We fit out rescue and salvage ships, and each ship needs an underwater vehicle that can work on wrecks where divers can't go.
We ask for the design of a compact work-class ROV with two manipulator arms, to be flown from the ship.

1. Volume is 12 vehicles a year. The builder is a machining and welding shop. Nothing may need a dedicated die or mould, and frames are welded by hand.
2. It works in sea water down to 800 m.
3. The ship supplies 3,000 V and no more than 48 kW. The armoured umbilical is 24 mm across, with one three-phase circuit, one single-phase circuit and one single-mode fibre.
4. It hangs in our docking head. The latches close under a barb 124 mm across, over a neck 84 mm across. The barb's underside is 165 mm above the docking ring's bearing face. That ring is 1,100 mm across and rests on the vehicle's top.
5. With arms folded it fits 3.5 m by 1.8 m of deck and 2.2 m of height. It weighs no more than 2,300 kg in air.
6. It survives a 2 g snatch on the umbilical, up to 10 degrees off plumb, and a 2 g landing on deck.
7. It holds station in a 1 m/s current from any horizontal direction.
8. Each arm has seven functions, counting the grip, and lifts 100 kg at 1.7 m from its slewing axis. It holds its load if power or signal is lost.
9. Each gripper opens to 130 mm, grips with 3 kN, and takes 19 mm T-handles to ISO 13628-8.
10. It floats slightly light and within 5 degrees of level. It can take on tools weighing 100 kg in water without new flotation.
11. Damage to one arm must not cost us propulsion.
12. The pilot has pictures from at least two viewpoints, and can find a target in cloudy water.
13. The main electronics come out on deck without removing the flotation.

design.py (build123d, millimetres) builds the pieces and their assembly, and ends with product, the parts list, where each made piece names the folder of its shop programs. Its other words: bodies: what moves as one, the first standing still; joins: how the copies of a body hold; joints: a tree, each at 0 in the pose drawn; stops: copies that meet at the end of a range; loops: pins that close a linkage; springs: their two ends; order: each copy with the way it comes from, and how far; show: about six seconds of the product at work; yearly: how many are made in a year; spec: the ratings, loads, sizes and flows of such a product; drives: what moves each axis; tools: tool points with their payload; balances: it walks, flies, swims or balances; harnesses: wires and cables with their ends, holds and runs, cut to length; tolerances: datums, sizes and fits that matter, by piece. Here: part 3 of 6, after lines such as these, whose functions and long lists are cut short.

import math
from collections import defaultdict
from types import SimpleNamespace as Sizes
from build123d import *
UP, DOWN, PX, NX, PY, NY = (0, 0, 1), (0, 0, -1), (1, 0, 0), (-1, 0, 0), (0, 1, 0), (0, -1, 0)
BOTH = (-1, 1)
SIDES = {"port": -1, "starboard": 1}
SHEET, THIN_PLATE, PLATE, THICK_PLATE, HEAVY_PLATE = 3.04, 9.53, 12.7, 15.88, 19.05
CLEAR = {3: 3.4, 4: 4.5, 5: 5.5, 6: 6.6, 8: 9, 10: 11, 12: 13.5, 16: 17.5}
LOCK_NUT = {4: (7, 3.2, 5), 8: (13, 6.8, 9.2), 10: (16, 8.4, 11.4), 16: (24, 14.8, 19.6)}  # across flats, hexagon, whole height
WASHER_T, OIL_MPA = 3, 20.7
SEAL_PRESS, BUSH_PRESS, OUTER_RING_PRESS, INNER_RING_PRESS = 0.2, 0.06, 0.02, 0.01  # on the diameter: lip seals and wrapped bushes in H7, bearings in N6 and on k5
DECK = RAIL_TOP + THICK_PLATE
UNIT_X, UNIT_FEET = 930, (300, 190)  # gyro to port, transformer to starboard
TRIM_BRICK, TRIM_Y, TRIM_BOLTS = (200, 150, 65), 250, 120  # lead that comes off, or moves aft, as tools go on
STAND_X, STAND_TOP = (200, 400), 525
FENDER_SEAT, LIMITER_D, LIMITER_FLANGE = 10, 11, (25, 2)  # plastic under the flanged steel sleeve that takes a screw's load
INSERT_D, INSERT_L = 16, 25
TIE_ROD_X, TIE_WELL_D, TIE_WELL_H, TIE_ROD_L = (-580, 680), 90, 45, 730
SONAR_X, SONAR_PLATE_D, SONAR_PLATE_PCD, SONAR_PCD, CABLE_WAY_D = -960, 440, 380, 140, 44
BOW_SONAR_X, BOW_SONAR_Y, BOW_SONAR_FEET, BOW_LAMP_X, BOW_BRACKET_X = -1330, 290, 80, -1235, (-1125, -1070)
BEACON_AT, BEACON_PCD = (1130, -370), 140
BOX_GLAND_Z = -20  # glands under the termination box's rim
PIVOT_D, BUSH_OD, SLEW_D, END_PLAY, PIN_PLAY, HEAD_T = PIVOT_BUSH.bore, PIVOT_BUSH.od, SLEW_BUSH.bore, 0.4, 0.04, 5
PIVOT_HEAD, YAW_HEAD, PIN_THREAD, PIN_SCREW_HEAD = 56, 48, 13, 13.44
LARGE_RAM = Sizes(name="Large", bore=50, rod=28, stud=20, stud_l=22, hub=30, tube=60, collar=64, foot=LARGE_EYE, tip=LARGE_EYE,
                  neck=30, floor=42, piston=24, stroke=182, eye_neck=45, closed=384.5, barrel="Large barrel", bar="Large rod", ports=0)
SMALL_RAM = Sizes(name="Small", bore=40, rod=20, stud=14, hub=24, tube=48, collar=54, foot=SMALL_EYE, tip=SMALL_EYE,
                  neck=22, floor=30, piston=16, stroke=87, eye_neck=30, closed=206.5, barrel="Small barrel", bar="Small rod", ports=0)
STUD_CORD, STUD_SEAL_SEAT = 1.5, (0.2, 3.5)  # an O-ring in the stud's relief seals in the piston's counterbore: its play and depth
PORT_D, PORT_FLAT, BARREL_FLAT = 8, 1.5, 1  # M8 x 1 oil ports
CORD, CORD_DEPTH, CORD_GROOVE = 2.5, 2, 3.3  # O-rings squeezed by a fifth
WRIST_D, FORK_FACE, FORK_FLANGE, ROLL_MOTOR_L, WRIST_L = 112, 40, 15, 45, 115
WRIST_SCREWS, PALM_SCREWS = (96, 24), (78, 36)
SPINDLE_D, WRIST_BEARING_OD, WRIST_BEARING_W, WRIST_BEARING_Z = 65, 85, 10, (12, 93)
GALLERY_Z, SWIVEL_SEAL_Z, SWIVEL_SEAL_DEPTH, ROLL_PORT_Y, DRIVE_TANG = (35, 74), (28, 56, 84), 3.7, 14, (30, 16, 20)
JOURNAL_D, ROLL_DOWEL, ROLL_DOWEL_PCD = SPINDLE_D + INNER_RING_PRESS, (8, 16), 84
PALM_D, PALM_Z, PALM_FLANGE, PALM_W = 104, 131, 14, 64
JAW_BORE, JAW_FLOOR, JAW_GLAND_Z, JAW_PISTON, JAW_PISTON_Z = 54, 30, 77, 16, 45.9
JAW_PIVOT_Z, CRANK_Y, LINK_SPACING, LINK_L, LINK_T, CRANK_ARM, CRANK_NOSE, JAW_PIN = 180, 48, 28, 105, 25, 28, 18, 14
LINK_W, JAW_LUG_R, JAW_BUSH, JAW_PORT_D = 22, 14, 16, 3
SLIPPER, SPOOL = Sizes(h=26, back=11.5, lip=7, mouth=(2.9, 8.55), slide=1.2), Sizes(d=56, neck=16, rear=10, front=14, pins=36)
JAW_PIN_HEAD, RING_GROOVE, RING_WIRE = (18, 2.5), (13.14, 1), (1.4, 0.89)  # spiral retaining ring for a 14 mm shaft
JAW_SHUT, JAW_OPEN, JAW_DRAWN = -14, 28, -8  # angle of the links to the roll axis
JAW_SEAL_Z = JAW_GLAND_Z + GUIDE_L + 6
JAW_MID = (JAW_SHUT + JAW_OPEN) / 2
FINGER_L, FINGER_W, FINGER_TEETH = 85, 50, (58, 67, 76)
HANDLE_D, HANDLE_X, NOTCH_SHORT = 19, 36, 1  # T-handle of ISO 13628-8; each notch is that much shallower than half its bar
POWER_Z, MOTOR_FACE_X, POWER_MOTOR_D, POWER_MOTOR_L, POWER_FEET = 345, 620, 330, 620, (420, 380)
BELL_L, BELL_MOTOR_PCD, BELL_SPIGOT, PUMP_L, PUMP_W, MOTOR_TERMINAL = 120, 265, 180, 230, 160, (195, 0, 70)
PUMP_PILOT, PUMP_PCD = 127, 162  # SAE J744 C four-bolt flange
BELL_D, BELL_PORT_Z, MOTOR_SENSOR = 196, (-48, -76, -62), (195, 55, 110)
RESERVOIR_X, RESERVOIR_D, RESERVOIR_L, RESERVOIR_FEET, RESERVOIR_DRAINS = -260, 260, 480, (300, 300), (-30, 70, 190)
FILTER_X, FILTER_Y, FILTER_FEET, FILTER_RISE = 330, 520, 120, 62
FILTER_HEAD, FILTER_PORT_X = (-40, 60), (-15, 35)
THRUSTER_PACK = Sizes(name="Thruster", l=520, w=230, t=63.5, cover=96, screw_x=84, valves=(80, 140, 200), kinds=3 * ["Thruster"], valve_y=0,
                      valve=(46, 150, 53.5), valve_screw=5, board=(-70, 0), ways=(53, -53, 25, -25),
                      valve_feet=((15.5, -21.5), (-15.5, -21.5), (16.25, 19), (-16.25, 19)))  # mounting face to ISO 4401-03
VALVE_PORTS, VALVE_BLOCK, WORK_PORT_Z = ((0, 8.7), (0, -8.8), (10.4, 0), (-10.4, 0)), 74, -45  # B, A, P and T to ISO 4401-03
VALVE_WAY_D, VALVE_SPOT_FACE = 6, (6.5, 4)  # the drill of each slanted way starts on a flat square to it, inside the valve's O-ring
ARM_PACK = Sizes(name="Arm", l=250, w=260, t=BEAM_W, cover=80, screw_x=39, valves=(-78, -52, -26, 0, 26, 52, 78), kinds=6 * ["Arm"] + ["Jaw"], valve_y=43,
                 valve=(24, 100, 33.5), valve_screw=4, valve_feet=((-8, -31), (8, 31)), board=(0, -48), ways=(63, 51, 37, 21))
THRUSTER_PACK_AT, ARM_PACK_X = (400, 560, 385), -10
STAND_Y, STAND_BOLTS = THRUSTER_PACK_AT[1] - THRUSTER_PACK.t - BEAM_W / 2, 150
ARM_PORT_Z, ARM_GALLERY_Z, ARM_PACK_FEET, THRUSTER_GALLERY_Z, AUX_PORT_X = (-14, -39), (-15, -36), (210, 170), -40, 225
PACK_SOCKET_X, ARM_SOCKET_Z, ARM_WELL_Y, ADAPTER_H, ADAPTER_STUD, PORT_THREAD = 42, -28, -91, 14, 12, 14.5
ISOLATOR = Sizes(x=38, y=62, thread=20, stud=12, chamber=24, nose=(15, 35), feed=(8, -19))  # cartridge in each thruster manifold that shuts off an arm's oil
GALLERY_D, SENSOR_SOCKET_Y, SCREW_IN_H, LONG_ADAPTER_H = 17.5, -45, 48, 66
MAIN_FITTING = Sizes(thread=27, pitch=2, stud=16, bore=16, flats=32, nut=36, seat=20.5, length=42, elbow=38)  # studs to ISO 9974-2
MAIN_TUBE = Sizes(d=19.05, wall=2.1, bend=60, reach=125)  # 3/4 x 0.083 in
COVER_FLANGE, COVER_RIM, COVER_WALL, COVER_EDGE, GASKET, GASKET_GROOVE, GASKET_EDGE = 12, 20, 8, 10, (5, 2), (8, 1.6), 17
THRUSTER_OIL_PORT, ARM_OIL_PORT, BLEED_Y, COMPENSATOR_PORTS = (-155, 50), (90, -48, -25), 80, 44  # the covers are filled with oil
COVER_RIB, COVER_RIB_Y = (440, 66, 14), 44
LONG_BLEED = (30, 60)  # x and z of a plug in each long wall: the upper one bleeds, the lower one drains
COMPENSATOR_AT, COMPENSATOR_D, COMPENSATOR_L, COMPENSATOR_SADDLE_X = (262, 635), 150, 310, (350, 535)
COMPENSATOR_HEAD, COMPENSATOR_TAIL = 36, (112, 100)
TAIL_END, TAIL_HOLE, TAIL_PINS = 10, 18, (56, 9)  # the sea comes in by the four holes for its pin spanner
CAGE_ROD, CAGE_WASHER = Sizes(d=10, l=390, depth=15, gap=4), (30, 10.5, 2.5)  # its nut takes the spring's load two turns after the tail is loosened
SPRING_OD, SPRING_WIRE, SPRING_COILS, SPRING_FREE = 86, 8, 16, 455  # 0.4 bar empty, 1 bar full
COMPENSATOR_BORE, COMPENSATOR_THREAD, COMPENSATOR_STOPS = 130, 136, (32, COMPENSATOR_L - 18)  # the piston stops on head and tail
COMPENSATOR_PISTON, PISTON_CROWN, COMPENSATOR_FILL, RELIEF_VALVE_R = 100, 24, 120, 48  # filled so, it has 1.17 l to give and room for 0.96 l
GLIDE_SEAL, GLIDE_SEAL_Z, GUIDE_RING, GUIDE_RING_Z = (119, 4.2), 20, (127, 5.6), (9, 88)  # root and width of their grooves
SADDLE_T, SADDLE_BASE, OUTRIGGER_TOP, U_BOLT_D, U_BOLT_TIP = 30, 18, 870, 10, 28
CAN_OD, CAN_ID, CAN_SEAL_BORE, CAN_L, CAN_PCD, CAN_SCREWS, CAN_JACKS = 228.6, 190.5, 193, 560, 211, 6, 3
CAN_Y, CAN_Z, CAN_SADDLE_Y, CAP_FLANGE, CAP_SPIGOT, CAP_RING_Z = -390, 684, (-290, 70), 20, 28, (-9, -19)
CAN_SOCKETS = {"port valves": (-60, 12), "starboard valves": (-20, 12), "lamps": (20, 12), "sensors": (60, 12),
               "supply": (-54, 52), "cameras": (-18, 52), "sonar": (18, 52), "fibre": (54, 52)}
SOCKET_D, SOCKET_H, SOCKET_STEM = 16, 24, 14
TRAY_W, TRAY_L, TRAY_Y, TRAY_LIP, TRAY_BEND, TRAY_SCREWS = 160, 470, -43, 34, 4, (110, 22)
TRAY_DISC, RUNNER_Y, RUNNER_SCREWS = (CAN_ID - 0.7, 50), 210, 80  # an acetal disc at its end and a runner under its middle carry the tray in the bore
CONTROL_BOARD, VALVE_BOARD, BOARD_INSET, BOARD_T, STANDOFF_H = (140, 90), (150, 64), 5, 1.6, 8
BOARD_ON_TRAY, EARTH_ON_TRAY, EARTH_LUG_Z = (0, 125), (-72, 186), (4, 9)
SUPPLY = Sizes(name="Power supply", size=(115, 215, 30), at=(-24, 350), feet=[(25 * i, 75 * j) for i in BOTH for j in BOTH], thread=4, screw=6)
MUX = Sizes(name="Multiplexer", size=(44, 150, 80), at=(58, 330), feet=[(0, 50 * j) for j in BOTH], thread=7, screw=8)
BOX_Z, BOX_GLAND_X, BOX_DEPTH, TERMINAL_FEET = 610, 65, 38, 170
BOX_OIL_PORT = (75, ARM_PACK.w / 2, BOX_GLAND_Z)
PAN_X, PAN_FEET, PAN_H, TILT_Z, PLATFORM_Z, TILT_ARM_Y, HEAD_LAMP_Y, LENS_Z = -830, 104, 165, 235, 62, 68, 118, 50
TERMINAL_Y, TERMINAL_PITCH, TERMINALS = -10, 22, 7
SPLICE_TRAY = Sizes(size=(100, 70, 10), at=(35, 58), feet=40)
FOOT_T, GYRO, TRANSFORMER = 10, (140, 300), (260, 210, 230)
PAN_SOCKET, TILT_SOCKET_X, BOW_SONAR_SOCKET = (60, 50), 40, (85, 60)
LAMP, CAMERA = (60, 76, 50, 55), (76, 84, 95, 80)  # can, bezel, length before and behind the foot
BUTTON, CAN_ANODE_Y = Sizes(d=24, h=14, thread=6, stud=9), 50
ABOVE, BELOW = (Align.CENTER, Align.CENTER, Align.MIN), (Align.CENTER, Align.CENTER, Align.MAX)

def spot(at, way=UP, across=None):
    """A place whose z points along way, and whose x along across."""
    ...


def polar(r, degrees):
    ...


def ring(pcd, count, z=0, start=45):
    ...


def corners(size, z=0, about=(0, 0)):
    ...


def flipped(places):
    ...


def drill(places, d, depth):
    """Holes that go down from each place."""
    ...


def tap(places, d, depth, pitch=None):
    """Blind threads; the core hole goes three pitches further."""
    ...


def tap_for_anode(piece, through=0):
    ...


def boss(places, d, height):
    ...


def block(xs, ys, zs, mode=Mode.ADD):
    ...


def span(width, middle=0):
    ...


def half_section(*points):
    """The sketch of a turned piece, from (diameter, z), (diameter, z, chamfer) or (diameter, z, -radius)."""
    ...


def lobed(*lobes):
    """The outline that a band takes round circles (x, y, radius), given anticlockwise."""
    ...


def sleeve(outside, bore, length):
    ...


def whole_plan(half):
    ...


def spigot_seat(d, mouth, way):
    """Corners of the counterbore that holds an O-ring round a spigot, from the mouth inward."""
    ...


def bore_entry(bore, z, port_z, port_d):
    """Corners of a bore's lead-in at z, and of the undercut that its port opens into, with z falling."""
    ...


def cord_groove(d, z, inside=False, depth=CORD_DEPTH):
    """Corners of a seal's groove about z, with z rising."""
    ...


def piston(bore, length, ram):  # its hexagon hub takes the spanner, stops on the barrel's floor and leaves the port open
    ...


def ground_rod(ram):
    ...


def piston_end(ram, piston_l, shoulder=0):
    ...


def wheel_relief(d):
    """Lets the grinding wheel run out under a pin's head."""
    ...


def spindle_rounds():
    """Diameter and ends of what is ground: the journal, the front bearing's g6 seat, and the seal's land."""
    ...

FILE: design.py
def spindle_section():
    seat, steps = WRIST_BEARING_Z[0], [corner for d, start, end in spindle_rounds() for corner in ((d, start, 0.8), (d, end))]
    return half_section((0, 2), (64, 2, 1), (64, seat - 2), (61.6, seat - 2), (61.6, seat + 1), *steps, (PALM_D, WRIST_L + 2, 1), (PALM_D, PALM_Z, 0.5),
                        (JAW_BORE + 8, PALM_Z, 0.5), (JAW_BORE + 8, PALM_Z - 5), *bore_entry(JAW_BORE, PALM_Z - 5, GALLERY_Z[1], JAW_PORT_D),
                        (JAW_BORE, JAW_FLOOR), (0, JAW_FLOOR))


def make_wrist_spindle():  # it is the jaw's cylinder too, fed from the housing's galleries
    with BuildPart() as spindle:
        revolve(spindle_section(), Axis.Z)
        with BuildSketch():
            SlotOverall(*DRIVE_TANG[:2])
        extrude(amount=DRIVE_TANG[2] + 1, mode=Mode.SUBTRACT)
        drill([spot((0, JOURNAL_D / 2, z), PY) for z in GALLERY_Z], JAW_PORT_D, 10)
        drill(corners(PALM_SCREWS, PALM_Z), 8, PALM_Z - WRIST_L - 2)
    return spindle.part


def make_spindle_nut():
    with BuildPart() as nut:
        revolve(half_section((64, 0), (80, 0, 0.5), (80, 8), (71, 8), (71, 9), (64, 9)), Axis.Z)
        drill(flipped(ring(72.5, 2)), 4, 4)  # for a pin spanner
    return nut.part


def make_jaw_gland():  # its nose centres the palm
    body, bore = JAW_BORE - 0.06, LARGE_RAM.rod + 0.06
    with BuildPart() as guide:
        revolve(half_section((LARGE_RAM.rod + 8, JAW_GLAND_Z, 0.8), (body, JAW_GLAND_Z, 1), *cord_groove(body, JAW_GLAND_Z + 7), (body, PALM_Z - 5),
                             (body + 8, PALM_Z - 5), (body + 8, PALM_Z + 3, 0.5), (LARGE_RAM.rod + 6, PALM_Z + 3, 0.3), (LARGE_RAM.rod + 6, PALM_Z - 1),
                             (bore, PALM_Z - 1), (bore, JAW_SEAL_Z), (LARGE_RAM.rod + 8, JAW_SEAL_Z)), Axis.Z)
    return guide.part


def make_jaw_piston():
    return piston(JAW_BORE, JAW_PISTON, LARGE_RAM)


def make_jaw_rod():  # drawn at half stroke; the cranks' slippers lie in the groove of its spool
    shoulder, (rear, front), d = JAW_PISTON_Z + JAW_PISTON, span(SLIPPER.h + 0.1, JAW_PIVOT_Z), ground_rod(LARGE_RAM)
    with BuildPart() as bar:
        revolve(half_section(*piston_end(LARGE_RAM, JAW_PISTON, shoulder), (d, rear - SPOOL.rear),
                             (SPOOL.d, rear - SPOOL.rear, 1), (SPOOL.d, rear), (SPOOL.neck, rear, -1.5), (SPOOL.neck, front, -1.5), (SPOOL.d, front),
                             (SPOOL.d, front + SPOOL.front, 4), (0, front + SPOOL.front)), Axis.Z)
        drill(ring(SPOOL.pins, 2, front + SPOOL.front, 0), 6, 6)  # a pin spanner holds it while its piston is tightened
    return bar.part


def make_jaw_slipper():  # it turns on a crank's nose and slides on the spool, so that both bear on faces
    (x, y), flare = SLIPPER.mouth, 0.45 * SLIPPER.lip
    with BuildPart() as shoe:
        with BuildSketch() as plan:
            with Locations((SLIPPER.lip, 0)):
                Rectangle(SLIPPER.back + SLIPPER.lip, SLIPPER.h, align=(Align.MAX, Align.CENTER))
            fillet(plan.vertices().group_by(Axis.X)[0], 2)
            Circle(CRANK_NOSE / 2, mode=Mode.SUBTRACT)
            Polygon(*whole_plan(((x, y), (x + SLIPPER.lip, y + flare))), align=None, mode=Mode.SUBTRACT)
        extrude(amount=LINK_T / 2, both=True)
    return shoe.part


def make_jaw_bush():
    return sleeve(JAW_BUSH + BUSH_PRESS, JAW_PIN, LINK_T)


def make_palm():
    face, outer = PALM_Z + PALM_FLANGE, CRANK_Y + LINK_SPACING
    edge = outer + JAW_LUG_R
    with BuildPart() as palm:
        with BuildSketch(Plane.XY.offset(PALM_Z)):
            add(lobed((0, 0, PALM_D / 2), (PALM_W / 2, edge, 0), (-PALM_W / 2, edge, 0),
                      (0, 0, PALM_D / 2), (-PALM_W / 2, -edge, 0), (PALM_W / 2, -edge, 0)))
        extrude(amount=PALM_FLANGE)
        with BuildSketch(Plane.YZ) as cheek:
            with Locations((0, face)):
                Rectangle(2 * edge, JAW_PIVOT_Z + JAW_LUG_R - face, align=(Align.CENTER, Align.MIN))
            fillet(cheek.vertices().group_by(Axis.Y)[-1], JAW_LUG_R)
        extrude(amount=PALM_W / 2, both=True)
        block(span(LINK_T + 2 * END_PLAY), span(200), (face, 2 * face), Mode.SUBTRACT)
        drill([spot((0, 0, face), DOWN)], SPOOL.d + 2, face)
        drill([Pos(0, 0, face)], LARGE_RAM.rod + 1, PALM_FLANGE)
        drill([spot((0, 0, PALM_Z), DOWN)], JAW_BORE + 8.1, 3)
        drill(corners(PALM_SCREWS, face), CLEAR[8], PALM_FLANGE)
        drill([spot((PALM_W / 2, s * y, JAW_PIVOT_Z), PX) for s in BOTH for y in (CRANK_Y, outer)], JAW_PIN, PALM_W)
        tap_for_anode("Palm")
    return palm.part


def make_jaw_link():
    with BuildPart() as link:
        with BuildSketch():
            SlotCenterPoint((LINK_L / 2, 0), (0, 0), LINK_W)
        extrude(amount=LINK_T / 2, both=True)
        drill([Pos(x, 0, LINK_T / 2) for x in (0, LINK_L)], JAW_BUSH, LINK_T)
    return link.part


def make_jaw_crank():
    arm = Rot(0, 0, -90 - JAW_MID)
    nose = (arm * Pos(CRANK_ARM, 0)).position
    with BuildPart() as crank:
        with BuildSketch() as plan:
            add(lobed((0, 0, JAW_LUG_R - 0.5), (LINK_L, 0, LINK_W / 2)))
            with Locations(arm):
                Polygon(*whole_plan(((0, 12), (CRANK_ARM, 3))), align=None)  # its neck widens with the bending moment
            with Locations(nose):
                Circle((CRANK_NOSE - PIN_PLAY) / 2)
            fillet(plan.vertices().sort_by_distance(nose)[:4], 3.5)
        extrude(amount=LINK_T / 2, both=True)
        drill([Pos(x, 0, LINK_T / 2) for x in (0, LINK_L)], JAW_BUSH, LINK_T)
    return crank.part


FINGER_FACE = -round(CRANK_Y + polar(LINK_L, JAW_SHUT)[1], 1)
STEM_GROOVE = Sizes(d=19.05, y=FINGER_FACE - NOTCH_SHORT / 2)  # the stem of a handle taken end-on lies free in it


def make_finger():  # origin on the crank's pin
    grip = FINGER_FACE
    with BuildPart() as finger:
        with BuildSketch():
            add(lobed((8 - JAW_LUG_R, grip + 8, 8), (FINGER_L, grip, 0), (FINGER_L - 5, grip + 10, 5), (0, LINK_SPACING, JAW_LUG_R)))
            with Locations((HANDLE_X, grip - NOTCH_SHORT)):
                Circle(HANDLE_D / 2, mode=Mode.SUBTRACT)  # clamps the bar of the 19 mm T-handle of ISO 13628-8
            with Locations(*[(x, grip - 2) for x in FINGER_TEETH]):
                Circle(4.5, mode=Mode.SUBTRACT)
        extrude(amount=FINGER_W / 2, both=True)
        drill([spot((FINGER_L, STEM_GROOVE.y, 0), PX, NY)], STEM_GROOVE.d, FINGER_L - HANDLE_X)
        with Locations((HANDLE_X, STEM_GROOVE.y)):
            Sphere(STEM_GROOVE.d / 2, rotation=(0, 90, -90), mode=Mode.SUBTRACT)
        block((-20, JAW_LUG_R + 1), span(120), span(LINK_T + 2 * END_PLAY), Mode.SUBTRACT)
        drill([Pos(0, y, FINGER_W / 2) for y in (0, LINK_SPACING)], JAW_PIN, FINGER_W)
    return finger.part


def jaw_pin_section(width):
    d, (head, thick), (root, slot), groove = JAW_PIN - PIN_PLAY, JAW_PIN_HEAD, RING_GROOVE, -width - END_PLAY
    return half_section((0, groove - 3), (d, groove - 3, 0.5), (d, groove - slot), (root, groove - slot), (root, groove), (d, groove),
                        (d, 0), (head, 0), (head, thick, 0.5), (0, thick))


def jaw_pin(width):  # it floats between its head and a retaining ring
    with BuildPart() as bar:
        revolve(jaw_pin_section(width), Axis.Z)
        wheel_relief(JAW_PIN)
    return bar.part


def make_palm_pin():
    return jaw_pin(PALM_W)


def make_finger_pin():
    return jaw_pin(FINGER_W)


# ======== Valve packs and termination box: z = 0 is the face under the cover
def cover_screws(pack, z=0):
    x, y = pack.l / 2 - COVER_EDGE, pack.w / 2 - COVER_EDGE
    return corners((2 * x, 2 * y), z) + corners((2 * pack.screw_x, 2 * y), z) + [Pos(s * x, 0, z) for s in BOTH]


def valve_screws(pack, z=0):
    return [Pos(x, y, z) for x, y in pack.valve_feet]


def board_holes(board, z=0, about=(0, 0)):
    return corners([size - 2 * BOARD_INSET for size in board], z, about)


def gasket_band(pack, width):
    with BuildSketch(mode=Mode.PRIVATE) as band:
        for edge, mode in zip((GASKET_EDGE, GASKET_EDGE + width), (Mode.ADD, Mode.SUBTRACT)):
            RectangleRounded(pack.l - 2 * edge, pack.w - 2 * edge, 2 * COVER_RIM - edge, mode=mode)
    return band.sketch


def pack_block(pack):
    with BuildPart() as blank:
        with BuildSketch():
            RectangleRounded(pack.l, pack.w, COVER_EDGE)
        extrude(amount=-pack.t)
        extrude(gasket_band(pack, GASKET_GROOVE[0]), -GASKET_GROOVE[1], mode=Mode.SUBTRACT)
        tap(cover_screws(pack), 6, 14.5)
    return blank.part


def valve_seats(pack):
    tap([Pos(x, pack.valve_y) * screw for x in pack.valves for screw in valve_screws(pack)], pack.valve_screw, 8)
    tap(board_holes(VALVE_BOARD, 0, pack.board), 3, 7)


def thruster_pack_ports():
    pack = THRUSTER_PACK
    return Sizes(work=[[spot((x, y, -pack.t), DOWN) for y in pack.ways[:2]] for x in pack.valves],
                 supply=[spot((pack.l / 2, y, THRUSTER_GALLERY_Z), PX) for y in pack.ways[2:]],
                 onward=[spot((*at, -pack.t), DOWN) for at in ((ISOLATOR.x, ISOLATOR.y), (AUX_PORT_X, pack.ways[3]))],
                 socket=spot((PACK_SOCKET_X, 0, -pack.t), DOWN), sensors=spot((PACK_SOCKET_X, SENSOR_SOCKET_Y, -pack.t), DOWN),
                 isolator=Pos(ISOLATOR.x, ISOLATOR.y), transducer=Pos(ISOLATOR.x, pack.ways[2]), feed=spot((ISOLATOR.x, pack.w / 2, ISOLATOR.feed[1]), PY),
                 oil=[spot((THRUSTER_OIL_PORT[0], s * THRUSTER_OIL_PORT[1], -pack.t), DOWN) for s in BOTH])


def arm_pack_ports():
    pack = ARM_PACK
    return Sizes(work=[[spot((x, pack.w / 2, z), PY) for z in ARM_PORT_Z] for x in pack.valves],
                 ends={s: [spot((s * pack.l / 2, y, z), (s, 0, 0)) for y, z in zip(pack.ways[2:], ARM_GALLERY_Z)] for s in BOTH},
                 socket=spot((0, -pack.w / 2, ARM_SOCKET_Z), NY), oil={s: spot((s * pack.l / 2, *ARM_OIL_PORT[1:]), (s, 0, 0)) for s in BOTH})

def make_thruster_manifold():  # pressure and return galleries run under the three valves; pressure goes on past the transducer to the arm's isolator
    pack, ports = THRUSTER_PACK, thruster_pack_ports()
    with BuildPart() as manifold:
        add(pack_block(pack))
        valve_seats(pack)
        for inlet, blind_end in zip(ports.supply, (ISOLATOR.x - 14, pack.valves[0] - 18)):
            drill([inlet], GALLERY_D, pack.l / 2 - blind_end)
        tap(ports.supply, MAIN_FITTING.thread, MAIN_FITTING.stud + 3, MAIN_FITTING.pitch)
        for (across, along), y, z in zip(VALVE_PORTS, pack.ways, 2 * [WORK_PORT_Z] + 2 * [THRUSTER_GALLERY_Z]):
            slant = Vector(0, along - y, -z)
            mouths = [spot((x + across, along, 0), tuple(slant.normalized())) * Pos(0, 0, VALVE_SPOT_FACE[1]) for x in pack.valves]
            drill(mouths, VALVE_SPOT_FACE[0], 2 * VALVE_SPOT_FACE[1])
            drill(mouths, VALVE_WAY_D, slant.length + VALVE_SPOT_FACE[1])
        drill(sum(ports.work, []), 14.5, pack.t + WORK_PORT_Z + 9)
        drill(sum(ports.work, []), 16, PORT_THREAD)
        drill(ports.onward[1:], 10.5, pack.t + THRUSTER_GALLERY_Z)
        drill([ports.transducer], 10.5, -THRUSTER_GALLERY_Z)
        drill(ports.onward[:1] + ports.oil, 10.5, pack.t)
        drill([*ports.onward, *ports.oil, ports.transducer], 12, PORT_THREAD)
        for d, depth in ((ISOLATOR.thread, PORT_THREAD), (ISOLATOR.thread - 1.5, ISOLATOR.chamber), ISOLATOR.nose):
            drill([ports.isolator], d, depth)
        tap([ports.feed], 12, PORT_THREAD, 1.5)
        drill([ports.feed], ISOLATOR.feed[0], pack.w / 2 - pack.ways[2])
        drill([ports.socket, ports.sensors], SOCKET_D - 1.5, pack.t)
        drill([ports.socket, ports.sensors], SOCKET_D, SOCKET_STEM + 2.5)
        tap([spot((x - THRUSTER_PACK_AT[0], y, -pack.t), DOWN) for x in STAND_X for y in span(STAND_BOLTS)], 10, 23)
    return manifold.part


def make_arm_manifold():
    pack, ports = ARM_PACK, arm_pack_ports()
    with BuildPart() as manifold:
        add(pack_block(pack))
        valve_seats(pack)
        drill(ports.ends[1], 10.5, pack.l)
        drill(ports.oil.values(), 10.5, pack.l / 2 - ARM_OIL_PORT[0] + 6)
        drill([Pos(s * ARM_OIL_PORT[0], ARM_OIL_PORT[1]) for s in BOTH], 4.5, -ARM_OIL_PORT[2])
        drill([*ports.ends[1], *ports.ends[-1], *ports.oil.values()], 12, PORT_THREAD)
        for y, z in zip(pack.ways, ARM_PORT_Z + ARM_GALLERY_Z):
            drill([Pos(x, y) for x in pack.valves], 4.5, -z)
        for k, y in enumerate(pack.ways[:2]):
            drill([pair[k] for pair in ports.work], PORT_D - 1, pack.w / 2 - y + 2.5)
        drill(sum(ports.work, []), PORT_D, 8)
        drill([ports.socket], SOCKET_D - 1.5, ARM_WELL_Y + pack.w / 2)
        drill([ports.socket], SOCKET_D, SOCKET_STEM + 2.5)
        drill([Pos(0, ARM_WELL_Y)], 20, 10 - ARM_SOCKET_Z)
        tap(flipped(corners(ARM_PACK_FEET, -pack.t)), 8, 16)
    return manifold.part


def box_glands():
    edge = ARM_PACK.w / 2
    return {"umbilical": (32, spot((0, edge, BOX_GLAND_Z), PY)), "motor": (32, spot((BOX_GLAND_X, -edge, BOX_GLAND_Z), NY)),
            "transformer": (16, spot((ARM_PACK.l / 2, -BOX_GLAND_X, BOX_GLAND_Z), PX)), "fibre": (16, spot((-ARM_PACK.l / 2, BOX_GLAND_X, BOX_GLAND_Z), NX))}


def box_feet(z):
    """Where terminal strip and splice tray are screwed down."""
    return [Pos(x, TERMINAL_Y, z) for x in span(TERMINAL_FEET)] + [Pos(*SPLICE_TRAY.at, z) * Pos(x, 0) for x in span(SPLICE_TRAY.feet)]


def make_termination_box():
    pack, rim = ARM_PACK, COVER_RIM + COVER_WALL
    with BuildPart() as box:
        add(pack_block(pack))
        with BuildSketch():
            RectangleRounded(pack.l - 2 * rim, pack.w - 2 * rim, 12)
        extrude(amount=-BOX_DEPTH, mode=Mode.SUBTRACT)
        for thread, place in box_glands().values():
            drill([place], thread, rim)
        drill([spot(BOX_OIL_PORT, PY)], 12, rim)
        tap(box_feet(-BOX_DEPTH), 5, 7.5)
        tap(flipped(corners(ARM_PACK_FEET, -pack.t)), 8, 16)
    return box.part


def bleed_ports(pack):
    if pack is ARM_PACK:
        return [Pos(0, BLEED_Y, pack.cover)]
    return [spot((s * LONG_BLEED[0], s * (pack.w / 2 - COVER_RIM), LONG_BLEED[1]), (0, s, 0)) for s in BOTH]


def cover(pack):
    with BuildPart() as lid:
        with BuildSketch():
            RectangleRounded(pack.l - 2 * COVER_RIM, pack.w - 2 * COVER_RIM, 12 + COVER_WALL)
        extrude(amount=pack.cover)
        fillet(lid.edges().group_by(Axis.Z)[-1], 8)
        with BuildSketch():
            RectangleRounded(pack.l, pack.w, COVER_EDGE)
        extrude(amount=COVER_FLANGE)
        with BuildSketch():
            RectangleRounded(pack.l - 2 * (COVER_RIM + COVER_WALL), pack.w - 2 * (COVER_RIM + COVER_WALL), 12)
        extrude(amount=pack.cover - COVER_WALL, mode=Mode.SUBTRACT)
        drill(cover_screws(pack, COVER_FLANGE), CLEAR[6], COVER_FLANGE)
        drill(bleed_ports(pack), PORT_D, COVER_WALL)
    return lid.part


def make_long_cover():
    with BuildPart() as lid:
        add(cover(THRUSTER_PACK))
        with BuildSketch(Plane.XY.offset(THRUSTER_PACK.cover)):
            with Locations(*[(0, s * COVER_RIB_Y) for s in BOTH]):
                RectangleRounded(*COVER_RIB[:2], 20)
        extrude(amount=COVER_RIB[2])
        fillet(lid.edges().group_by(Axis.Z)[-1], 12)
    return lid.part


def make_square_cover():
    return cover(ARM_PACK)


def gasket(pack):  # lies on its groove's outer wall; the cover seats on the metal and squeezes it by a fifth
    with BuildPart() as sheet:
        extrude(gasket_band(pack, GASKET[0]), GASKET[1])
    return sheet.part


def make_long_gasket():
    return gasket(THRUSTER_PACK)


def make_square_gasket():
    return gasket(ARM_PACK)


def valve(pack):  # a spool block between two solenoids
    width, length, height = pack.valve
    with BuildPart() as body:
        Box(width, VALVE_BLOCK, height, align=ABOVE)
        boss([spot((0, -length / 2, height / 2), PY)], width - 3, length)
        drill(valve_screws(pack, height), CLEAR[pack.valve_screw], height)
    return body.part


def make_thruster_valve():
    return valve(THRUSTER_PACK)


def make_arm_valve():
    return valve(ARM_PACK)


def make_jaw_valve():
    return valve(ARM_PACK)


def make_isolation_valve():  # oil enters its side and leaves by its nose
    nose, tip = ISOLATOR.nose[0] - 0.06, 3 - ISOLATOR.nose[1]
    with BuildPart() as cartridge:
        revolve(half_section((0, tip), (nose, tip, 1), (nose, -ISOLATOR.stud), (ISOLATOR.thread, -ISOLATOR.stud, 1), (ISOLATOR.thread, 10),
                             (30, 10, 1), (30, SCREW_IN_H, 2), (0, SCREW_IN_H)), Axis.Z)
        extrude(hexagon(24), 9)
    return cartridge.part


def screw_in_sensor():
    with BuildPart() as sensor:
        revolve(half_section((0, -ADAPTER_STUD), (12, -ADAPTER_STUD, 0.8), (12, 0), (18, 0), (18, SCREW_IN_H, 1), (0, SCREW_IN_H)), Axis.Z)
        extrude(hexagon(19), 10)
    return sensor.part


def make_pressure_transducer():
    return screw_in_sensor()


def make_level_sensor():
    return screw_in_sensor()


def bare_board(size):
    with BuildPart() as board:
        Box(*size, BOARD_T, align=ABOVE)
        drill(board_holes(size, BOARD_T), 3.2, BOARD_T)
    return board.part


def coil_nets(k):
    return [f"COIL{k + 1}A", "+24V", f"COIL{k + 1}B"]


def make_valve_board():
    return bare_board(VALVE_BOARD)


def make_control_board():
    return bare_board(CONTROL_BOARD)


def make_terminal_strip():
    with BuildPart() as strip:
        Box(TERMINAL_FEET + 14, 36, 6, align=ABOVE)
        with GridLocations(TERMINAL_PITCH, 0, TERMINALS, 1):
            Box(TERMINAL_PITCH - 4, 36, 40, align=ABOVE)
        drill([Pos(x, 0, 6) for x in span(TERMINAL_FEET)], CLEAR[5], 6)
    return strip.part


def make_splice_tray():  # holds the fusion splice between the umbilical's fibre and the vehicle's
    length, width, height = SPLICE_TRAY.size
    with BuildPart() as tray:
        with BuildSketch():
            RectangleRounded(length, width, 3)
        extrude(amount=height)
        feet = [Pos(x, 0, height) for x in span(SPLICE_TRAY.feet)]
        drill(feet, CLEAR[5], height)
        drill(feet, 10, height - 6)
    return tray.part


# ======== Compensators: a sprung piston keeps the oil-filled housings a little over sea pressure
def shell_thread(end, way):
    thread = COMPENSATOR_THREAD
    return [(thread, end), (thread, end + 16 * way), (thread + 0.6, end + 16 * way), (thread + 0.6, end + 20 * way)]


def make_compensator_shell():
    with BuildPart() as shell:
        revolve(half_section((COMPENSATOR_D, COMPENSATOR_L, 1), (COMPENSATOR_D, 0, 1), *shell_thread(0, 1), (COMPENSATOR_BORE, 20, 1),
                             (COMPENSATOR_BORE, COMPENSATOR_L - 20, 1), *reversed(shell_thread(COMPENSATOR_L, -1))), Axis.Z)
    return shell.part


def cap_thread():
    thread = COMPENSATOR_THREAD
    return [(thread, -18, 1.5), (thread, -4), (thread - 3, -4), (thread - 3, 0), (COMPENSATOR_D, 0, 1)]


def compensator_ports():
    """The relief valve's at the top, by which it is bled too; the level sensor's at the bottom; the filling plug's; two for hoses."""
    return [Pos(0, s * RELIEF_VALVE_R, COMPENSATOR_HEAD) for s in BOTH] + ring(COMPENSATOR_PORTS, 3, COMPENSATOR_HEAD, -90)


def make_compensator_head():
    spigot, end = COMPENSATOR_BORE - 0.1, -COMPENSATOR_STOPS[0]
    with BuildPart() as cap:
        revolve(half_section((0, end), (spigot, end, 1), *cord_groove(spigot, -26), (spigot, -18), *cap_thread(), (COMPENSATOR_D, COMPENSATOR_HEAD, 12),
                             (0, COMPENSATOR_HEAD)), Axis.Z)
        drill(compensator_ports(), 12, PORT_THREAD)
        drill(compensator_ports(), 10.5, COMPENSATOR_HEAD - end)
        drill(ring(90, 2, COMPENSATOR_HEAD), 9, 10)  # for a pin spanner
        tap_for_anode("Compensator head")
    return cap.part


def make_compensator_tail():
    d, length = COMPENSATOR_TAIL
    with BuildPart() as cap:
        revolve(half_section((90, -18, 2), *cap_thread(), (COMPENSATOR_D, 14, 3), (d, 20), (d, length, 8),
                             (TAIL_HOLE, length, 1), (TAIL_HOLE, length - TAIL_END), (90, length - TAIL_END)), Axis.Z)
        drill(ring(TAIL_PINS[0], 4, length), TAIL_PINS[1], TAIL_END)
    return cap.part


def make_compensator_piston():  # of the shell's alloy; it runs on two guide rings, and its cup holds the spring
    rim, seat = COMPENSATOR_BORE - 1, SPRING_OD + 2

    def groove(size, z):
        low, high = span(size[1], z)
        return [(rim, low), (size[0], low), (size[0], high), (rim, high)]

    with BuildPart() as cup:
        revolve(half_section((0, 0), (rim, 0, 1), *groove(GUIDE_RING, GUIDE_RING_Z[0]), *groove(GLIDE_SEAL, GLIDE_SEAL_Z), *groove(GUIDE_RING, GUIDE_RING_Z[1]),
                             (rim, COMPENSATOR_PISTON, 1), (rim - 16, COMPENSATOR_PISTON, 1), (rim - 16, PISTON_CROWN + 16), (seat, PISTON_CROWN + 16, 2),
                             (seat, PISTON_CROWN), (0, PISTON_CROWN)), Axis.Z)
        tap([Pos(0, 0, PISTON_CROWN)], CAGE_ROD.d, CAGE_ROD.depth)
    return cup.part


def make_glide_seal():  # a PTFE ring and the O-ring that presses it, drawn as one
    root, face = GLIDE_SEAL[0] - 1.2, COMPENSATOR_BORE + 0.4
    with BuildPart() as seal:
        revolve(half_section((root, -1.9, 1.2), (face, -1.9, 0.8), (face, 1.9, 0.8), (root, 1.9, 1.2)), Axis.Z)
    return seal.part


def make_guide_ring():
    with BuildPart() as strip:
        with BuildSketch():
            Circle(COMPENSATOR_BORE / 2 - 0.05)
            Circle(GUIDE_RING[0] / 2, mode=Mode.SUBTRACT)
            Rectangle(4, COMPENSATOR_BORE, align=(Align.CENTER, Align.MIN), mode=Mode.SUBTRACT)  # between its two ends
        extrude(amount=GUIDE_RING[1] / 2 - 0.05, both=True)
    return strip.part


SPRING_SEAT = COMPENSATOR_FILL + PISTON_CROWN
SPRING_L = COMPENSATOR_L + COMPENSATOR_TAIL[1] - TAIL_END - SPRING_SEAT


def make_compensator_spring():
    return sleeve(SPRING_OD, SPRING_OD - 2 * SPRING_WIRE, SPRING_L)


def make_cage_rod():  # it stands out of the tail by the piston's travel, and so shows the oil's level on deck
    with BuildPart() as bar:
        Cylinder(CAGE_ROD.d / 2, CAGE_ROD.l, align=BELOW)
    return bar.part


def make_cage_washer():
    return sleeve(*CAGE_WASHER)


def saddle(d):  # for a housing that lies along y
    with BuildPart() as cradle:
        Box(d + 34, SADDLE_T, SADDLE_BASE + round(d / 7), align=ABOVE)
        drill([spot((0, SADDLE_T / 2, SADDLE_BASE + d / 2), PY)], d, SADDLE_T)
        drill([spot((x, 0, 0), DOWN) for x in span(d + U_BOLT_D)], CLEAR[U_BOLT_D], d)
    return cradle.part


def u_bolt(d):
    r, middle = (d + U_BOLT_D) / 2, SADDLE_BASE + d / 2
    with BuildPart() as bolt:
        with BuildLine(Plane.XZ) as path:
            Line((-r, -U_BOLT_TIP), (-r, middle))
            ThreePointArc((-r, middle), (0, middle + r), (r, middle))
            Line((r, middle), (r, -U_BOLT_TIP))
        with BuildSketch(Plane((-r, 0, -U_BOLT_TIP))):
            Circle(U_BOLT_D / 2)
        sweep(path=path.wire())
    return bolt.part


def make_compensator_saddle():
    return saddle(COMPENSATOR_D)


def make_can_saddle():
    return saddle(CAN_OD)


def make_compensator_strap():
    return u_bolt(COMPENSATOR_D)


def make_can_strap():
    return u_bolt(CAN_OD)


# ======== Electronics can
def make_can_tube():
    seat = CAP_SPIGOT + 2
    with BuildPart() as tube:
        revolve(half_section((CAN_OD, 0, 1), (CAN_OD, CAN_L, 1), (CAN_SEAL_BORE, CAN_L, 1.5), (CAN_SEAL_BORE, CAN_L - seat), (CAN_ID, CAN_L - seat - 2),
                             (CAN_ID, seat + 2), (CAN_SEAL_BORE, seat), (CAN_SEAL_BORE, 0, 1.5)), Axis.Z)
        tap(ring(CAN_PCD, CAN_SCREWS, CAN_L, 0) + flipped(ring(CAN_PCD, CAN_SCREWS, 0, 0)), 6, 12)
    return tube.part


def can_cap():
    spigot = CAN_SEAL_BORE - 0.1
    with BuildPart() as cap:
        revolve(half_section((0, -CAP_SPIGOT), (spigot, -CAP_SPIGOT, 1.5), *[p for z in sorted(CAP_RING_Z) for p in cord_groove(spigot, z)], (spigot, 0),
                             (CAN_OD, 0, 1), (CAN_OD, CAP_FLANGE, 2), (0, CAP_FLANGE)), Axis.Z)
        drill(ring(CAN_PCD, CAN_SCREWS, CAP_FLANGE, 0), CLEAR[6], CAP_FLANGE)
        drill(ring(CAN_PCD, CAN_JACKS, CAP_FLANGE, 180 / CAN_SCREWS), 6, CAP_FLANGE)  # M6 x 50 screws, run in here, jack it off the tube
    return cap.part


def make_blind_cap():  # its plug lets the air in and out as the caps are drawn
    vent = [Pos(0, 0, CAP_FLANGE)]
    with BuildPart() as cap:
        add(can_cap())
        drill(vent, PORT_D, 10)
        drill(vent, PORT_D - 1, CAP_FLANGE + CAP_SPIGOT)
        tap([Pos(0, CAN_ANODE_Y, CAP_FLANGE)], 8, 17)
    return cap.part


def make_connector_cap():
    sockets = [Pos(*p, CAP_FLANGE) for p in CAN_SOCKETS.values()]
    with BuildPart() as cap:
        add(can_cap())
        drill(sockets, SOCKET_D, SOCKET_STEM + 2.5)
        drill(sockets, SOCKET_D - 1.5, CAP_FLANGE + CAP_SPIGOT)
        tap([spot((x, TRAY_Y + TRAY_SCREWS[1], -CAP_SPIGOT), DOWN) for x in span(TRAY_SCREWS[0])], 6, 15)
        tap_for_anode("Connector cap")
    return cap.part


def tray_holes():
    """Diameter and place of each hole in the tray's floor."""
    return [(3, place) for place in board_holes(CONTROL_BOARD, SHEET, BOARD_ON_TRAY)] + [(CLEAR[4], Pos(*EARTH_ON_TRAY, SHEET))] + [
        (CLEAR[4], Pos(*unit.at, SHEET) * Pos(*foot)) for unit in (SUPPLY, MUX) for foot in unit.feet] + [(CLEAR[6], place) for place in runner_screws()]


def runner_screws():
    return [Pos(x, RUNNER_Y, SHEET) for x in span(RUNNER_SCREWS)]


def lip_screws(y, way):
    return [spot((x, y, TRAY_SCREWS[1]), way) for x in span(TRAY_SCREWS[0])]


def make_tray():
    with BuildPart() as tray:
        with BuildSketch(Plane.YZ):
            with Locations((TRAY_L / 2, TRAY_LIP)):
                RectangleRounded(TRAY_L, 2 * TRAY_LIP, TRAY_BEND + SHEET)
                RectangleRounded(TRAY_L - 2 * SHEET, 2 * (TRAY_LIP - SHEET), TRAY_BEND, mode=Mode.SUBTRACT)
                Rectangle(TRAY_L, TRAY_LIP, align=(Align.CENTER, Align.MIN), mode=Mode.SUBTRACT)
        extrude(amount=TRAY_W / 2, both=True)
        for d, place in tray_holes():
            drill([place], d, SHEET)
        drill(lip_screws(SHEET, PY) + lip_screws(TRAY_L - SHEET, NY), CLEAR[6], SHEET)
    return tray.part


def make_tray_disc():
    d, bore = TRAY_DISC
    with BuildPart() as disc:
        revolve(half_section((bore, 0), (d, 0, 2), (d, THICK_PLATE, 2), (bore, THICK_PLATE)), Axis.Z)
        drill([Pos(x, TRAY_Y + TRAY_SCREWS[1], THICK_PLATE) for x in span(TRAY_SCREWS[0])], 6, THICK_PLATE)
    return disc.part


def make_tray_runner():
    with BuildPart() as runner:
        with BuildSketch() as plan:
            Circle(TRAY_DISC[0] / 2)
            with Locations((0, TRAY_Y)):
                Rectangle(RUNNER_SCREWS + 40, CAN_ID, align=(Align.CENTER, Align.MAX), mode=Mode.INTERSECT)
            fillet(plan.vertices().filter_by(lambda v: v.Y < TRAY_Y - 1), 6)
        extrude(amount=THICK_PLATE / 2, both=True)
        tap([spot((x, TRAY_Y, 0), PY) for x in span(RUNNER_SCREWS)], 6, 15)
    return runner.part


def tray_unit(unit):
    with BuildPart() as case:
        Box(*unit.size, align=ABOVE)
        fillet(case.edges().filter_by(Axis.Y), 2)
        drill([spot((*foot, 0), DOWN) for foot in unit.feet], 4, unit.thread)
    return case.part


def make_power_supply():
    return tray_unit(SUPPLY)


def make_multiplexer():
    return tray_unit(MUX)


# ======== Power unit, along z from the motor's flange, with y up
def bell_section():
    return half_section((BELL_D, -BELL_L, 2), (BELL_D, -30), (220, -18), (298, -18, 2), (298, 0, 1), *spigot_seat(BELL_SPIGOT, 0, -1), (BELL_SPIGOT, -8),
                        (170, -13), (170, 32 - BELL_L), (PUMP_PILOT, 32 - BELL_L), *reversed(spigot_seat(PUMP_PILOT, -BELL_L, 1)))


def bell_ports():
    """Bleed plug on top, drain plug below, and to port the hose that keeps it full of the reservoir's oil."""
    return [spot(Vector(way) * (BELL_D / 2 - PORT_FLAT) + Vector(0, 0, z), way, UP) for way, z in zip((PY, NY, NX), BELL_PORT_Z)]


def make_bell_housing():  # sealed on both spigots: the coupling runs in oil
    with BuildPart() as bell:
        revolve(bell_section(), Axis.Z)
        drill(ring(BELL_MOTOR_PCD, 4), CLEAR[12], 18)
        tap(flipped(ring(PUMP_PCD, 4, -BELL_L)), 12, 20)
        drill([port * Pos(0, 0, PORT_FLAT) for port in bell_ports()], 24, PORT_FLAT)
        drill(bell_ports(), 12, PORT_THREAD)
    return bell.part


def make_pump_motor():
    d, length, floor = POWER_MOTOR_D, POWER_MOTOR_L, DECK - POWER_Z
    with BuildPart() as motor:
        revolve(half_section((42.1, -7), (BELL_SPIGOT - 0.05, -7, 1), (BELL_SPIGOT - 0.05, 0), (d, 0, 4), (d, 50), (d - 20, 55), (d - 20, length - 55),
                             (d, length - 50), (d, length, 20), (0, length), (0, length - 90), (170.2, length - 90), (170.2, 90), (42.1, 90)), Axis.Z)
        for z in span(POWER_FEET[0], length / 2):
            block(span(POWER_FEET[1] + 40), (floor, floor + 20), span(60, z))
            block(span(200), (floor, -110), span(40, z))
            drill([spot((x, floor + 20, z), PY) for x in span(POWER_FEET[1])], CLEAR[12], 20)
        drill(flipped(ring(BELL_MOTOR_PCD, 4)), 12, 25)
        block((140, MOTOR_TERMINAL[0] + 40), span(110), (MOTOR_TERMINAL[2], 220))
    return motor.part


def make_pump_rotor():
    with BuildPart() as rotor:
        revolve(half_section((0, -55), (42, -55, 1), (42, 90.1), (170, 90.1), (170, POWER_MOTOR_L - 90.1), (0, POWER_MOTOR_L - 90.1)), Axis.Z)
    return rotor.part


def make_coupling():
    with BuildPart() as hubs:
        revolve(half_section((31.73, -100), (70, -100, 2), (70, -78), (95, -78, 2), (95, -38, 2), (70, -38), (70, -14, 2), (41.98, -14), (41.98, -55), (31.73, -55)), Axis.Z)
    return hubs.part


def make_pump():
    with BuildPart() as pump:
        with BuildSketch():
            RectangleRounded(146, 146, 16)
        extrude(amount=-18)
        boss([Pos(0, 0, -115)], PUMP_PILOT - 0.05, 125)
        with BuildSketch(Plane.XY.offset(-115)):
            RectangleRounded(PUMP_W, 150, 55)
        extrude(amount=115 - PUMP_L)
        block(span(90), (70, 115), (-200, -140))  # pressure compensator
        drill([Pos(0, 0, 10)], 31.85, 60)
        drill([Pos(0, 0, -50)], 96.2, 110)
        drill(ring(PUMP_PCD, 4), CLEAR[12], 18)
    return pump.part


def make_pump_shaft():
    with BuildPart() as shaft:
        revolve(half_section((0, -159.9), (96, -159.9), (96, -50.1), (31.75, -50.1), (31.75, 56, 1), (0, 56)), Axis.Z)
    return shaft.part


# ======== Bought units on the decks
def foot_plate(feet, screw):
    with BuildPart() as plate:
        with BuildSketch():
            RectangleRounded(feet[0] + 3 * screw, feet[1] + 3 * screw, screw)
        extrude(amount=FOOT_T)
        drill(corners(feet, FOOT_T), CLEAR[screw], FOOT_T)
    return plate.part


def lying_vessel(d, length, feet):
    with BuildPart() as vessel:
        boss([spot((-length / 2, 0, d / 2 + 2 * FOOT_T), PX)], d, length)
        chamfer(vessel.edges().filter_by(GeomType.CIRCLE), d / 15)
        for x in span(feet[0] - 80):
            boss([spot((x - 15, 0, d / 2 + 2 * FOOT_T), PX)], d + 10, 30)
            block(span(30, x), span(d * 0.6), (0, d / 3))
        add(foot_plate(feet, 10))
    return vessel.part


def make_reservoir():
    return lying_vessel(RESERVOIR_D, RESERVOIR_L, RESERVOIR_FEET)


def make_gyro():
    return lying_vessel(*GYRO, UNIT_FEET)


def make_transformer():
    with BuildPart() as tank:
        Box(*TRANSFORMER, align=ABOVE)
        fillet(tank.edges().filter_by(Axis.Z) + tank.edges().group_by(Axis.Z)[-1], 22)
        add(foot_plate(UNIT_FEET, 10))
    return tank.part


def filter_ports(side):
    """Two inboard, for pump or reservoir and for the far pack; one aft, plumb over its own pack's ports."""
    return [spot((x, -48 * side, FILTER_RISE), (0, -side, 0)) for x in FILTER_PORT_X] + [spot((FILTER_HEAD[1], 0, FILTER_RISE), PX)]


def main_tube_corners():
    """From the seat of the filter's coupling to that of the pack's upper one."""
    face, high, low = THRUSTER_PACK_AT[0] + THRUSTER_PACK.l / 2, STAND_TOP + PLATE + FILTER_RISE, THRUSTER_PACK_AT[2] + THRUSTER_PACK.ways[2]
    turn = face + MAIN_TUBE.reach
    return [(FILTER_X + FILTER_HEAD[1] + MAIN_FITTING.seat, 0, high), (turn, 0, high), (turn, 0, low), (face + MAIN_FITTING.seat, 0, low)]


def make_main_tube():  # the turn from a filter to its own pack is too tight for a hose
    points = main_tube_corners()
    with BuildPart() as tube:
        with BuildLine() as path:
            FilletPolyline(*points, radius=MAIN_TUBE.bend)
        with BuildSketch(Plane(points[0], z_dir=PX)):
            Circle(MAIN_TUBE.d / 2)
            Circle(MAIN_TUBE.d / 2 - MAIN_TUBE.wall, mode=Mode.SUBTRACT)
        sweep(path=path.wire())
    return tube.part


def filter_housing(side):
    with BuildPart() as housing:
        boss([spot((0, 0, FILTER_RISE), NX)], 92, 250)
        fillet(housing.edges().sort_by(Axis.X)[0], 25)
        boss([spot((-40, 0, FILTER_RISE), NX)], 112, 16)
        block(FILTER_HEAD, span(96), (0, FILTER_RISE + 50))
        drill(filter_ports(side)[:2], MAIN_FITTING.nut, 1)
        drill(filter_ports(side)[2:], MAIN_FITTING.thread, MAIN_FITTING.stud + 3)
        block(span(40), span(FILTER_FEET + 24), (0, FOOT_T))
        drill([Pos(0, y, FOOT_T) for y in span(FILTER_FEET)], CLEAR[8], FOOT_T)
    return housing.part


def make_pressure_filter():  # oil enters by the fore side port, and leaves by the other two
    return filter_housing(SIDES["port"])


def make_return_filter():  # oil enters by the aft side port and the end port, and leaves by the fore one
    return filter_housing(SIDES["starboard"])


def make_trim_weight():
    with BuildPart() as brick:
        with BuildSketch():
            RectangleRounded(*TRIM_BRICK[:2], 25)
        extrude(amount=TRIM_BRICK[2])
        drill([Pos(x, 0, TRIM_BRICK[2]) for x in span(TRIM_BOLTS)], CLEAR[16], TRIM_BRICK[2])
    return brick.part


def make_anode():
    with BuildPart() as anode:
        with BuildSketch():
            SlotOverall(130, 50)
        extrude(amount=26, taper=12)
        drill([Pos(0, 0, 26)], CLEAR[8], 26)
        drill([Pos(0, 0, 26)], 20, 26 - FOOT_T)
    return anode.part


def make_button_anode():
    with BuildPart() as anode:
        revolve(half_section((0, -BUTTON.stud), (BUTTON.thread, -BUTTON.stud, 0.5), (BUTTON.thread, 0), (BUTTON.d, 0), (BUTTON.d, BUTTON.h, -3), (0, BUTTON.h)), Axis.Z)
        extrude(hexagon(5, BUTTON.h), -5, mode=Mode.SUBTRACT)
    return anode.part


# ======== Cameras, lamps and sonars
def optic(d, bezel, front, back):
    """A sealed can that looks toward -x, on a foot with one tapped hole."""
    with BuildPart() as can:
        revolve(Plane((0, 0, LENS_Z), z_dir=NX) * half_section((0, -back), (18, -back), (18, 10 - back), (d, 10 - back, 5), (d, front - 24), (bezel, front - 22),
                                                               (bezel, front, 2), (bezel - 14, front), (bezel - 18, front - 5), (0, front - 5)), Axis((0, 0, LENS_Z), PX))
        Box(36, 22, LENS_Z - d / 4, align=ABOVE)
        drill([spot((0, 0, 0), DOWN)], 8, 13)
    return can.part


def make_lamp():
    return optic(*LAMP)


def make_camera():
    return optic(*CAMERA)


def make_pan_base():
    with BuildPart() as base:
        revolve(half_section((0, 0), (100, 0), (100, PAN_H, 3), (40.2, PAN_H), (40.2, PAN_H - 20), (70.2, PAN_H - 20), (70.2, PAN_H - 40), (0, PAN_H - 40)), Axis.Z)
        add(foot_plate((PAN_FEET, PAN_FEET), 8))
        boss([spot((PAN_SOCKET[0], 0, PAN_SOCKET[1]), NX)], 20, 15)
    return base.part


def make_pan_head():
    with BuildPart() as head:
        revolve(half_section((0, PAN_H - 39.9), (70, PAN_H - 39.9), (70, PAN_H - 20.1), (40, PAN_H - 20.1), (40, PAN_H + 1), (88, PAN_H + 1, 2), (88, TILT_Z), (0, TILT_Z)), Axis.Z)
        boss([spot((0, 8.2 - TILT_ARM_Y, TILT_Z), PY)], 96, 2 * TILT_ARM_Y - 16.4)
        drill([spot((0, TILT_ARM_Y, TILT_Z), PY)], 30.2, 2 * TILT_ARM_Y)
    return head.part


def make_tilt_yoke():
    with BuildPart() as yoke:
        with BuildSketch(*[Plane.XZ.offset(s * TILT_ARM_Y) for s in BOTH]):
            add(lobed((0, 0, 30), (22, PLATFORM_Z, 0), (-22, PLATFORM_Z, 0)))
        extrude(amount=8, both=True)
        boss([spot((0, -TILT_ARM_Y, 0), PY)], 30, 2 * TILT_ARM_Y)
        boss([spot((0, TILT_ARM_Y, 0), PX)], 15, TILT_SOCKET_X)
        drill([Pos(0, s * TILT_ARM_Y, PLATFORM_Z) for s in BOTH], 8, 13)
    return yoke.part


def make_camera_plate():
    with BuildPart() as plate:
        with BuildSketch():
            RectangleRounded(50, 2 * HEAD_LAMP_Y + 36, 10)
        extrude(amount=THIN_PLATE)
        drill([Pos(0, y, THIN_PLATE) for y in (0, *span(2 * TILT_ARM_Y), *span(2 * HEAD_LAMP_Y))], CLEAR[8], THIN_PLATE)
    return plate.part


def seam(d, z):
    """Corners of the V between a housing and its cap, with z rising."""
    return [(d, z - 2), (d - 4, z), (d, z + 2)]


def make_scanning_sonar():
    with BuildPart() as sonar:
        revolve(half_section((0, -10), (20, -10), (20, 0), (SONAR_PCD + 18, 0), (SONAR_PCD + 18, FOOT_T, 1), (104, FOOT_T), (104, 75), (128, 85),
                             *seam(128, 110), *seam(128, 150), (128, 195, 14), (0, 195)), Axis.Z)
        drill(ring(SONAR_PCD, 3, FOOT_T), CLEAR[6], FOOT_T)
    return sonar.part


def make_bow_sonar():
    with BuildPart() as sonar:
        revolve(half_section((0, 0), (110, 0), (150, 30), *seam(150, 125), (150, 165, 14), (0, 165)), Axis.Z)
        boss([spot((0, -BOW_SONAR_SOCKET[0], BOW_SONAR_SOCKET[1]), PY)], 20, 15)
        drill([spot((0, y, 0), DOWN) for y in span(BOW_SONAR_FEET)], 8, 13)
    return sonar.part


def make_beacon():
    with BuildPart() as beacon:
        revolve(half_section((0, 0), (BEACON_PCD + 24, 0), (BEACON_PCD + 24, FOOT_T, 2), (120, FOOT_T), (112, 45, 6), (36, 45), (36, 68, 8), (0, 68)), Axis.Z)
        drill(ring(BEACON_PCD, 2, FOOT_T), CLEAR[8], FOOT_T)
    return beacon.part


# ======== Standard parts
def hexagon(flats, z=0):
    with BuildSketch(Plane.XY.offset(z)) as outline:
        RegularPolygon(flats / 2, 6, major_radius=False)
    return outline.sketch


def make_cap_screw(d, length):
    head, key = {3: (5.5, 2.5), 4: (7, 3), 5: (8.5, 4), 6: (10, 5), 8: (13, 6), 10: (16, 8), 12: (18, 10), 16: (24, 14)}[d]
    with BuildPart() as screw:
        revolve(half_section((0, -length), (d, -length, 0.4), (d, 0), (head, 0), (head, d, d / 10), (0, d)), Axis.Z)
        extrude(hexagon(key, d), -0.55 * d, mode=Mode.SUBTRACT)
    return screw.part


def make_pin_screw():
    with BuildPart() as screw:
        revolve(half_section((0, -16), (6, -16, 0.6), (6, -3.72), (PIN_SCREW_HEAD, 0), (0, 0)), Axis.Z)
        extrude(hexagon(4), -2.6, mode=Mode.SUBTRACT)
    return screw.part


def make_lock_nut(d):
    flats, body, height = LOCK_NUT[d]
    with BuildPart() as nut:
        extrude(hexagon(flats), body)
        Cylinder(0.46 * flats, height, align=ABOVE)
        drill([Pos(0, 0, height)], d, height)
    return nut.part


def make_large_washer():
    return sleeve(50, 17, WASHER_T)


def make_limiter(length):
    flange, top = LIMITER_FLANGE[0], length + LIMITER_FLANGE[1]
    with BuildPart() as limiter:
        revolve(half_section((8.4, 0), (LIMITER_D, 0), (LIMITER_D, length), (flange, length), (flange, top), (8.4, top)), Axis.Z)
    return limiter.part


def make_tie_rod():
    with BuildPart() as bar:
        Cylinder(8, TIE_ROD_L, align=BELOW)
    return bar.part


def make_dowel(d, length):
    with BuildPart() as dowel:
        revolve(half_section((0, 0), (d, 0, 0.8), (d, length, 0.8), (0, length)), Axis.Z)
    return dowel.part


def make_retaining_ring():  # no lugs that a rope could catch on; its two turns are drawn as one
    with BuildPart() as coil:
        with BuildSketch():
            Circle(RING_GROOVE[0] / 2 + RING_WIRE[0])
            Circle(RING_GROOVE[0] / 2, mode=Mode.SUBTRACT)
            Rectangle(0.5, JAW_PIN, align=(Align.CENTER, Align.MAX), mode=Mode.SUBTRACT)  # between its two ends
        extrude(amount=-RING_WIRE[1])
    return coil.part

def make_o_ring(bore, thick=CORD):  # its round cord is drawn with eight flats
    with BuildPart() as cord:
        with BuildSketch(Plane.XZ):
            with Locations(((bore + thick) / 2, 0)):
                RegularPolygon(thick / 2, 8, major_radius=False, rotation=22.5)
        revolve(axis=Axis.Z)
    return cord.part


def stud_seal_bore(ram):
    return ram.stud - 2.5


def make_large_stud_seal():
    return make_o_ring(stud_seal_bore(LARGE_RAM), STUD_CORD)


def make_small_stud_seal():
    return make_o_ring(stud_seal_bore(SMALL_RAM), STUD_CORD)


def make_float_insert():
    with BuildPart() as insert:
        Cylinder(INSERT_D / 2 - 0.1, INSERT_L, align=BELOW)
        drill([Pos(0, 0, 0)], 8, INSERT_L - 3)
    return insert.part


def make_standoff():
    with BuildPart() as pillar:
        extrude(hexagon(5.5), STANDOFF_H)
        Cylinder(1.5, 6, align=BELOW)
        drill([Pos(0, 0, STANDOFF_H)], 3, 6)
    return pillar.part
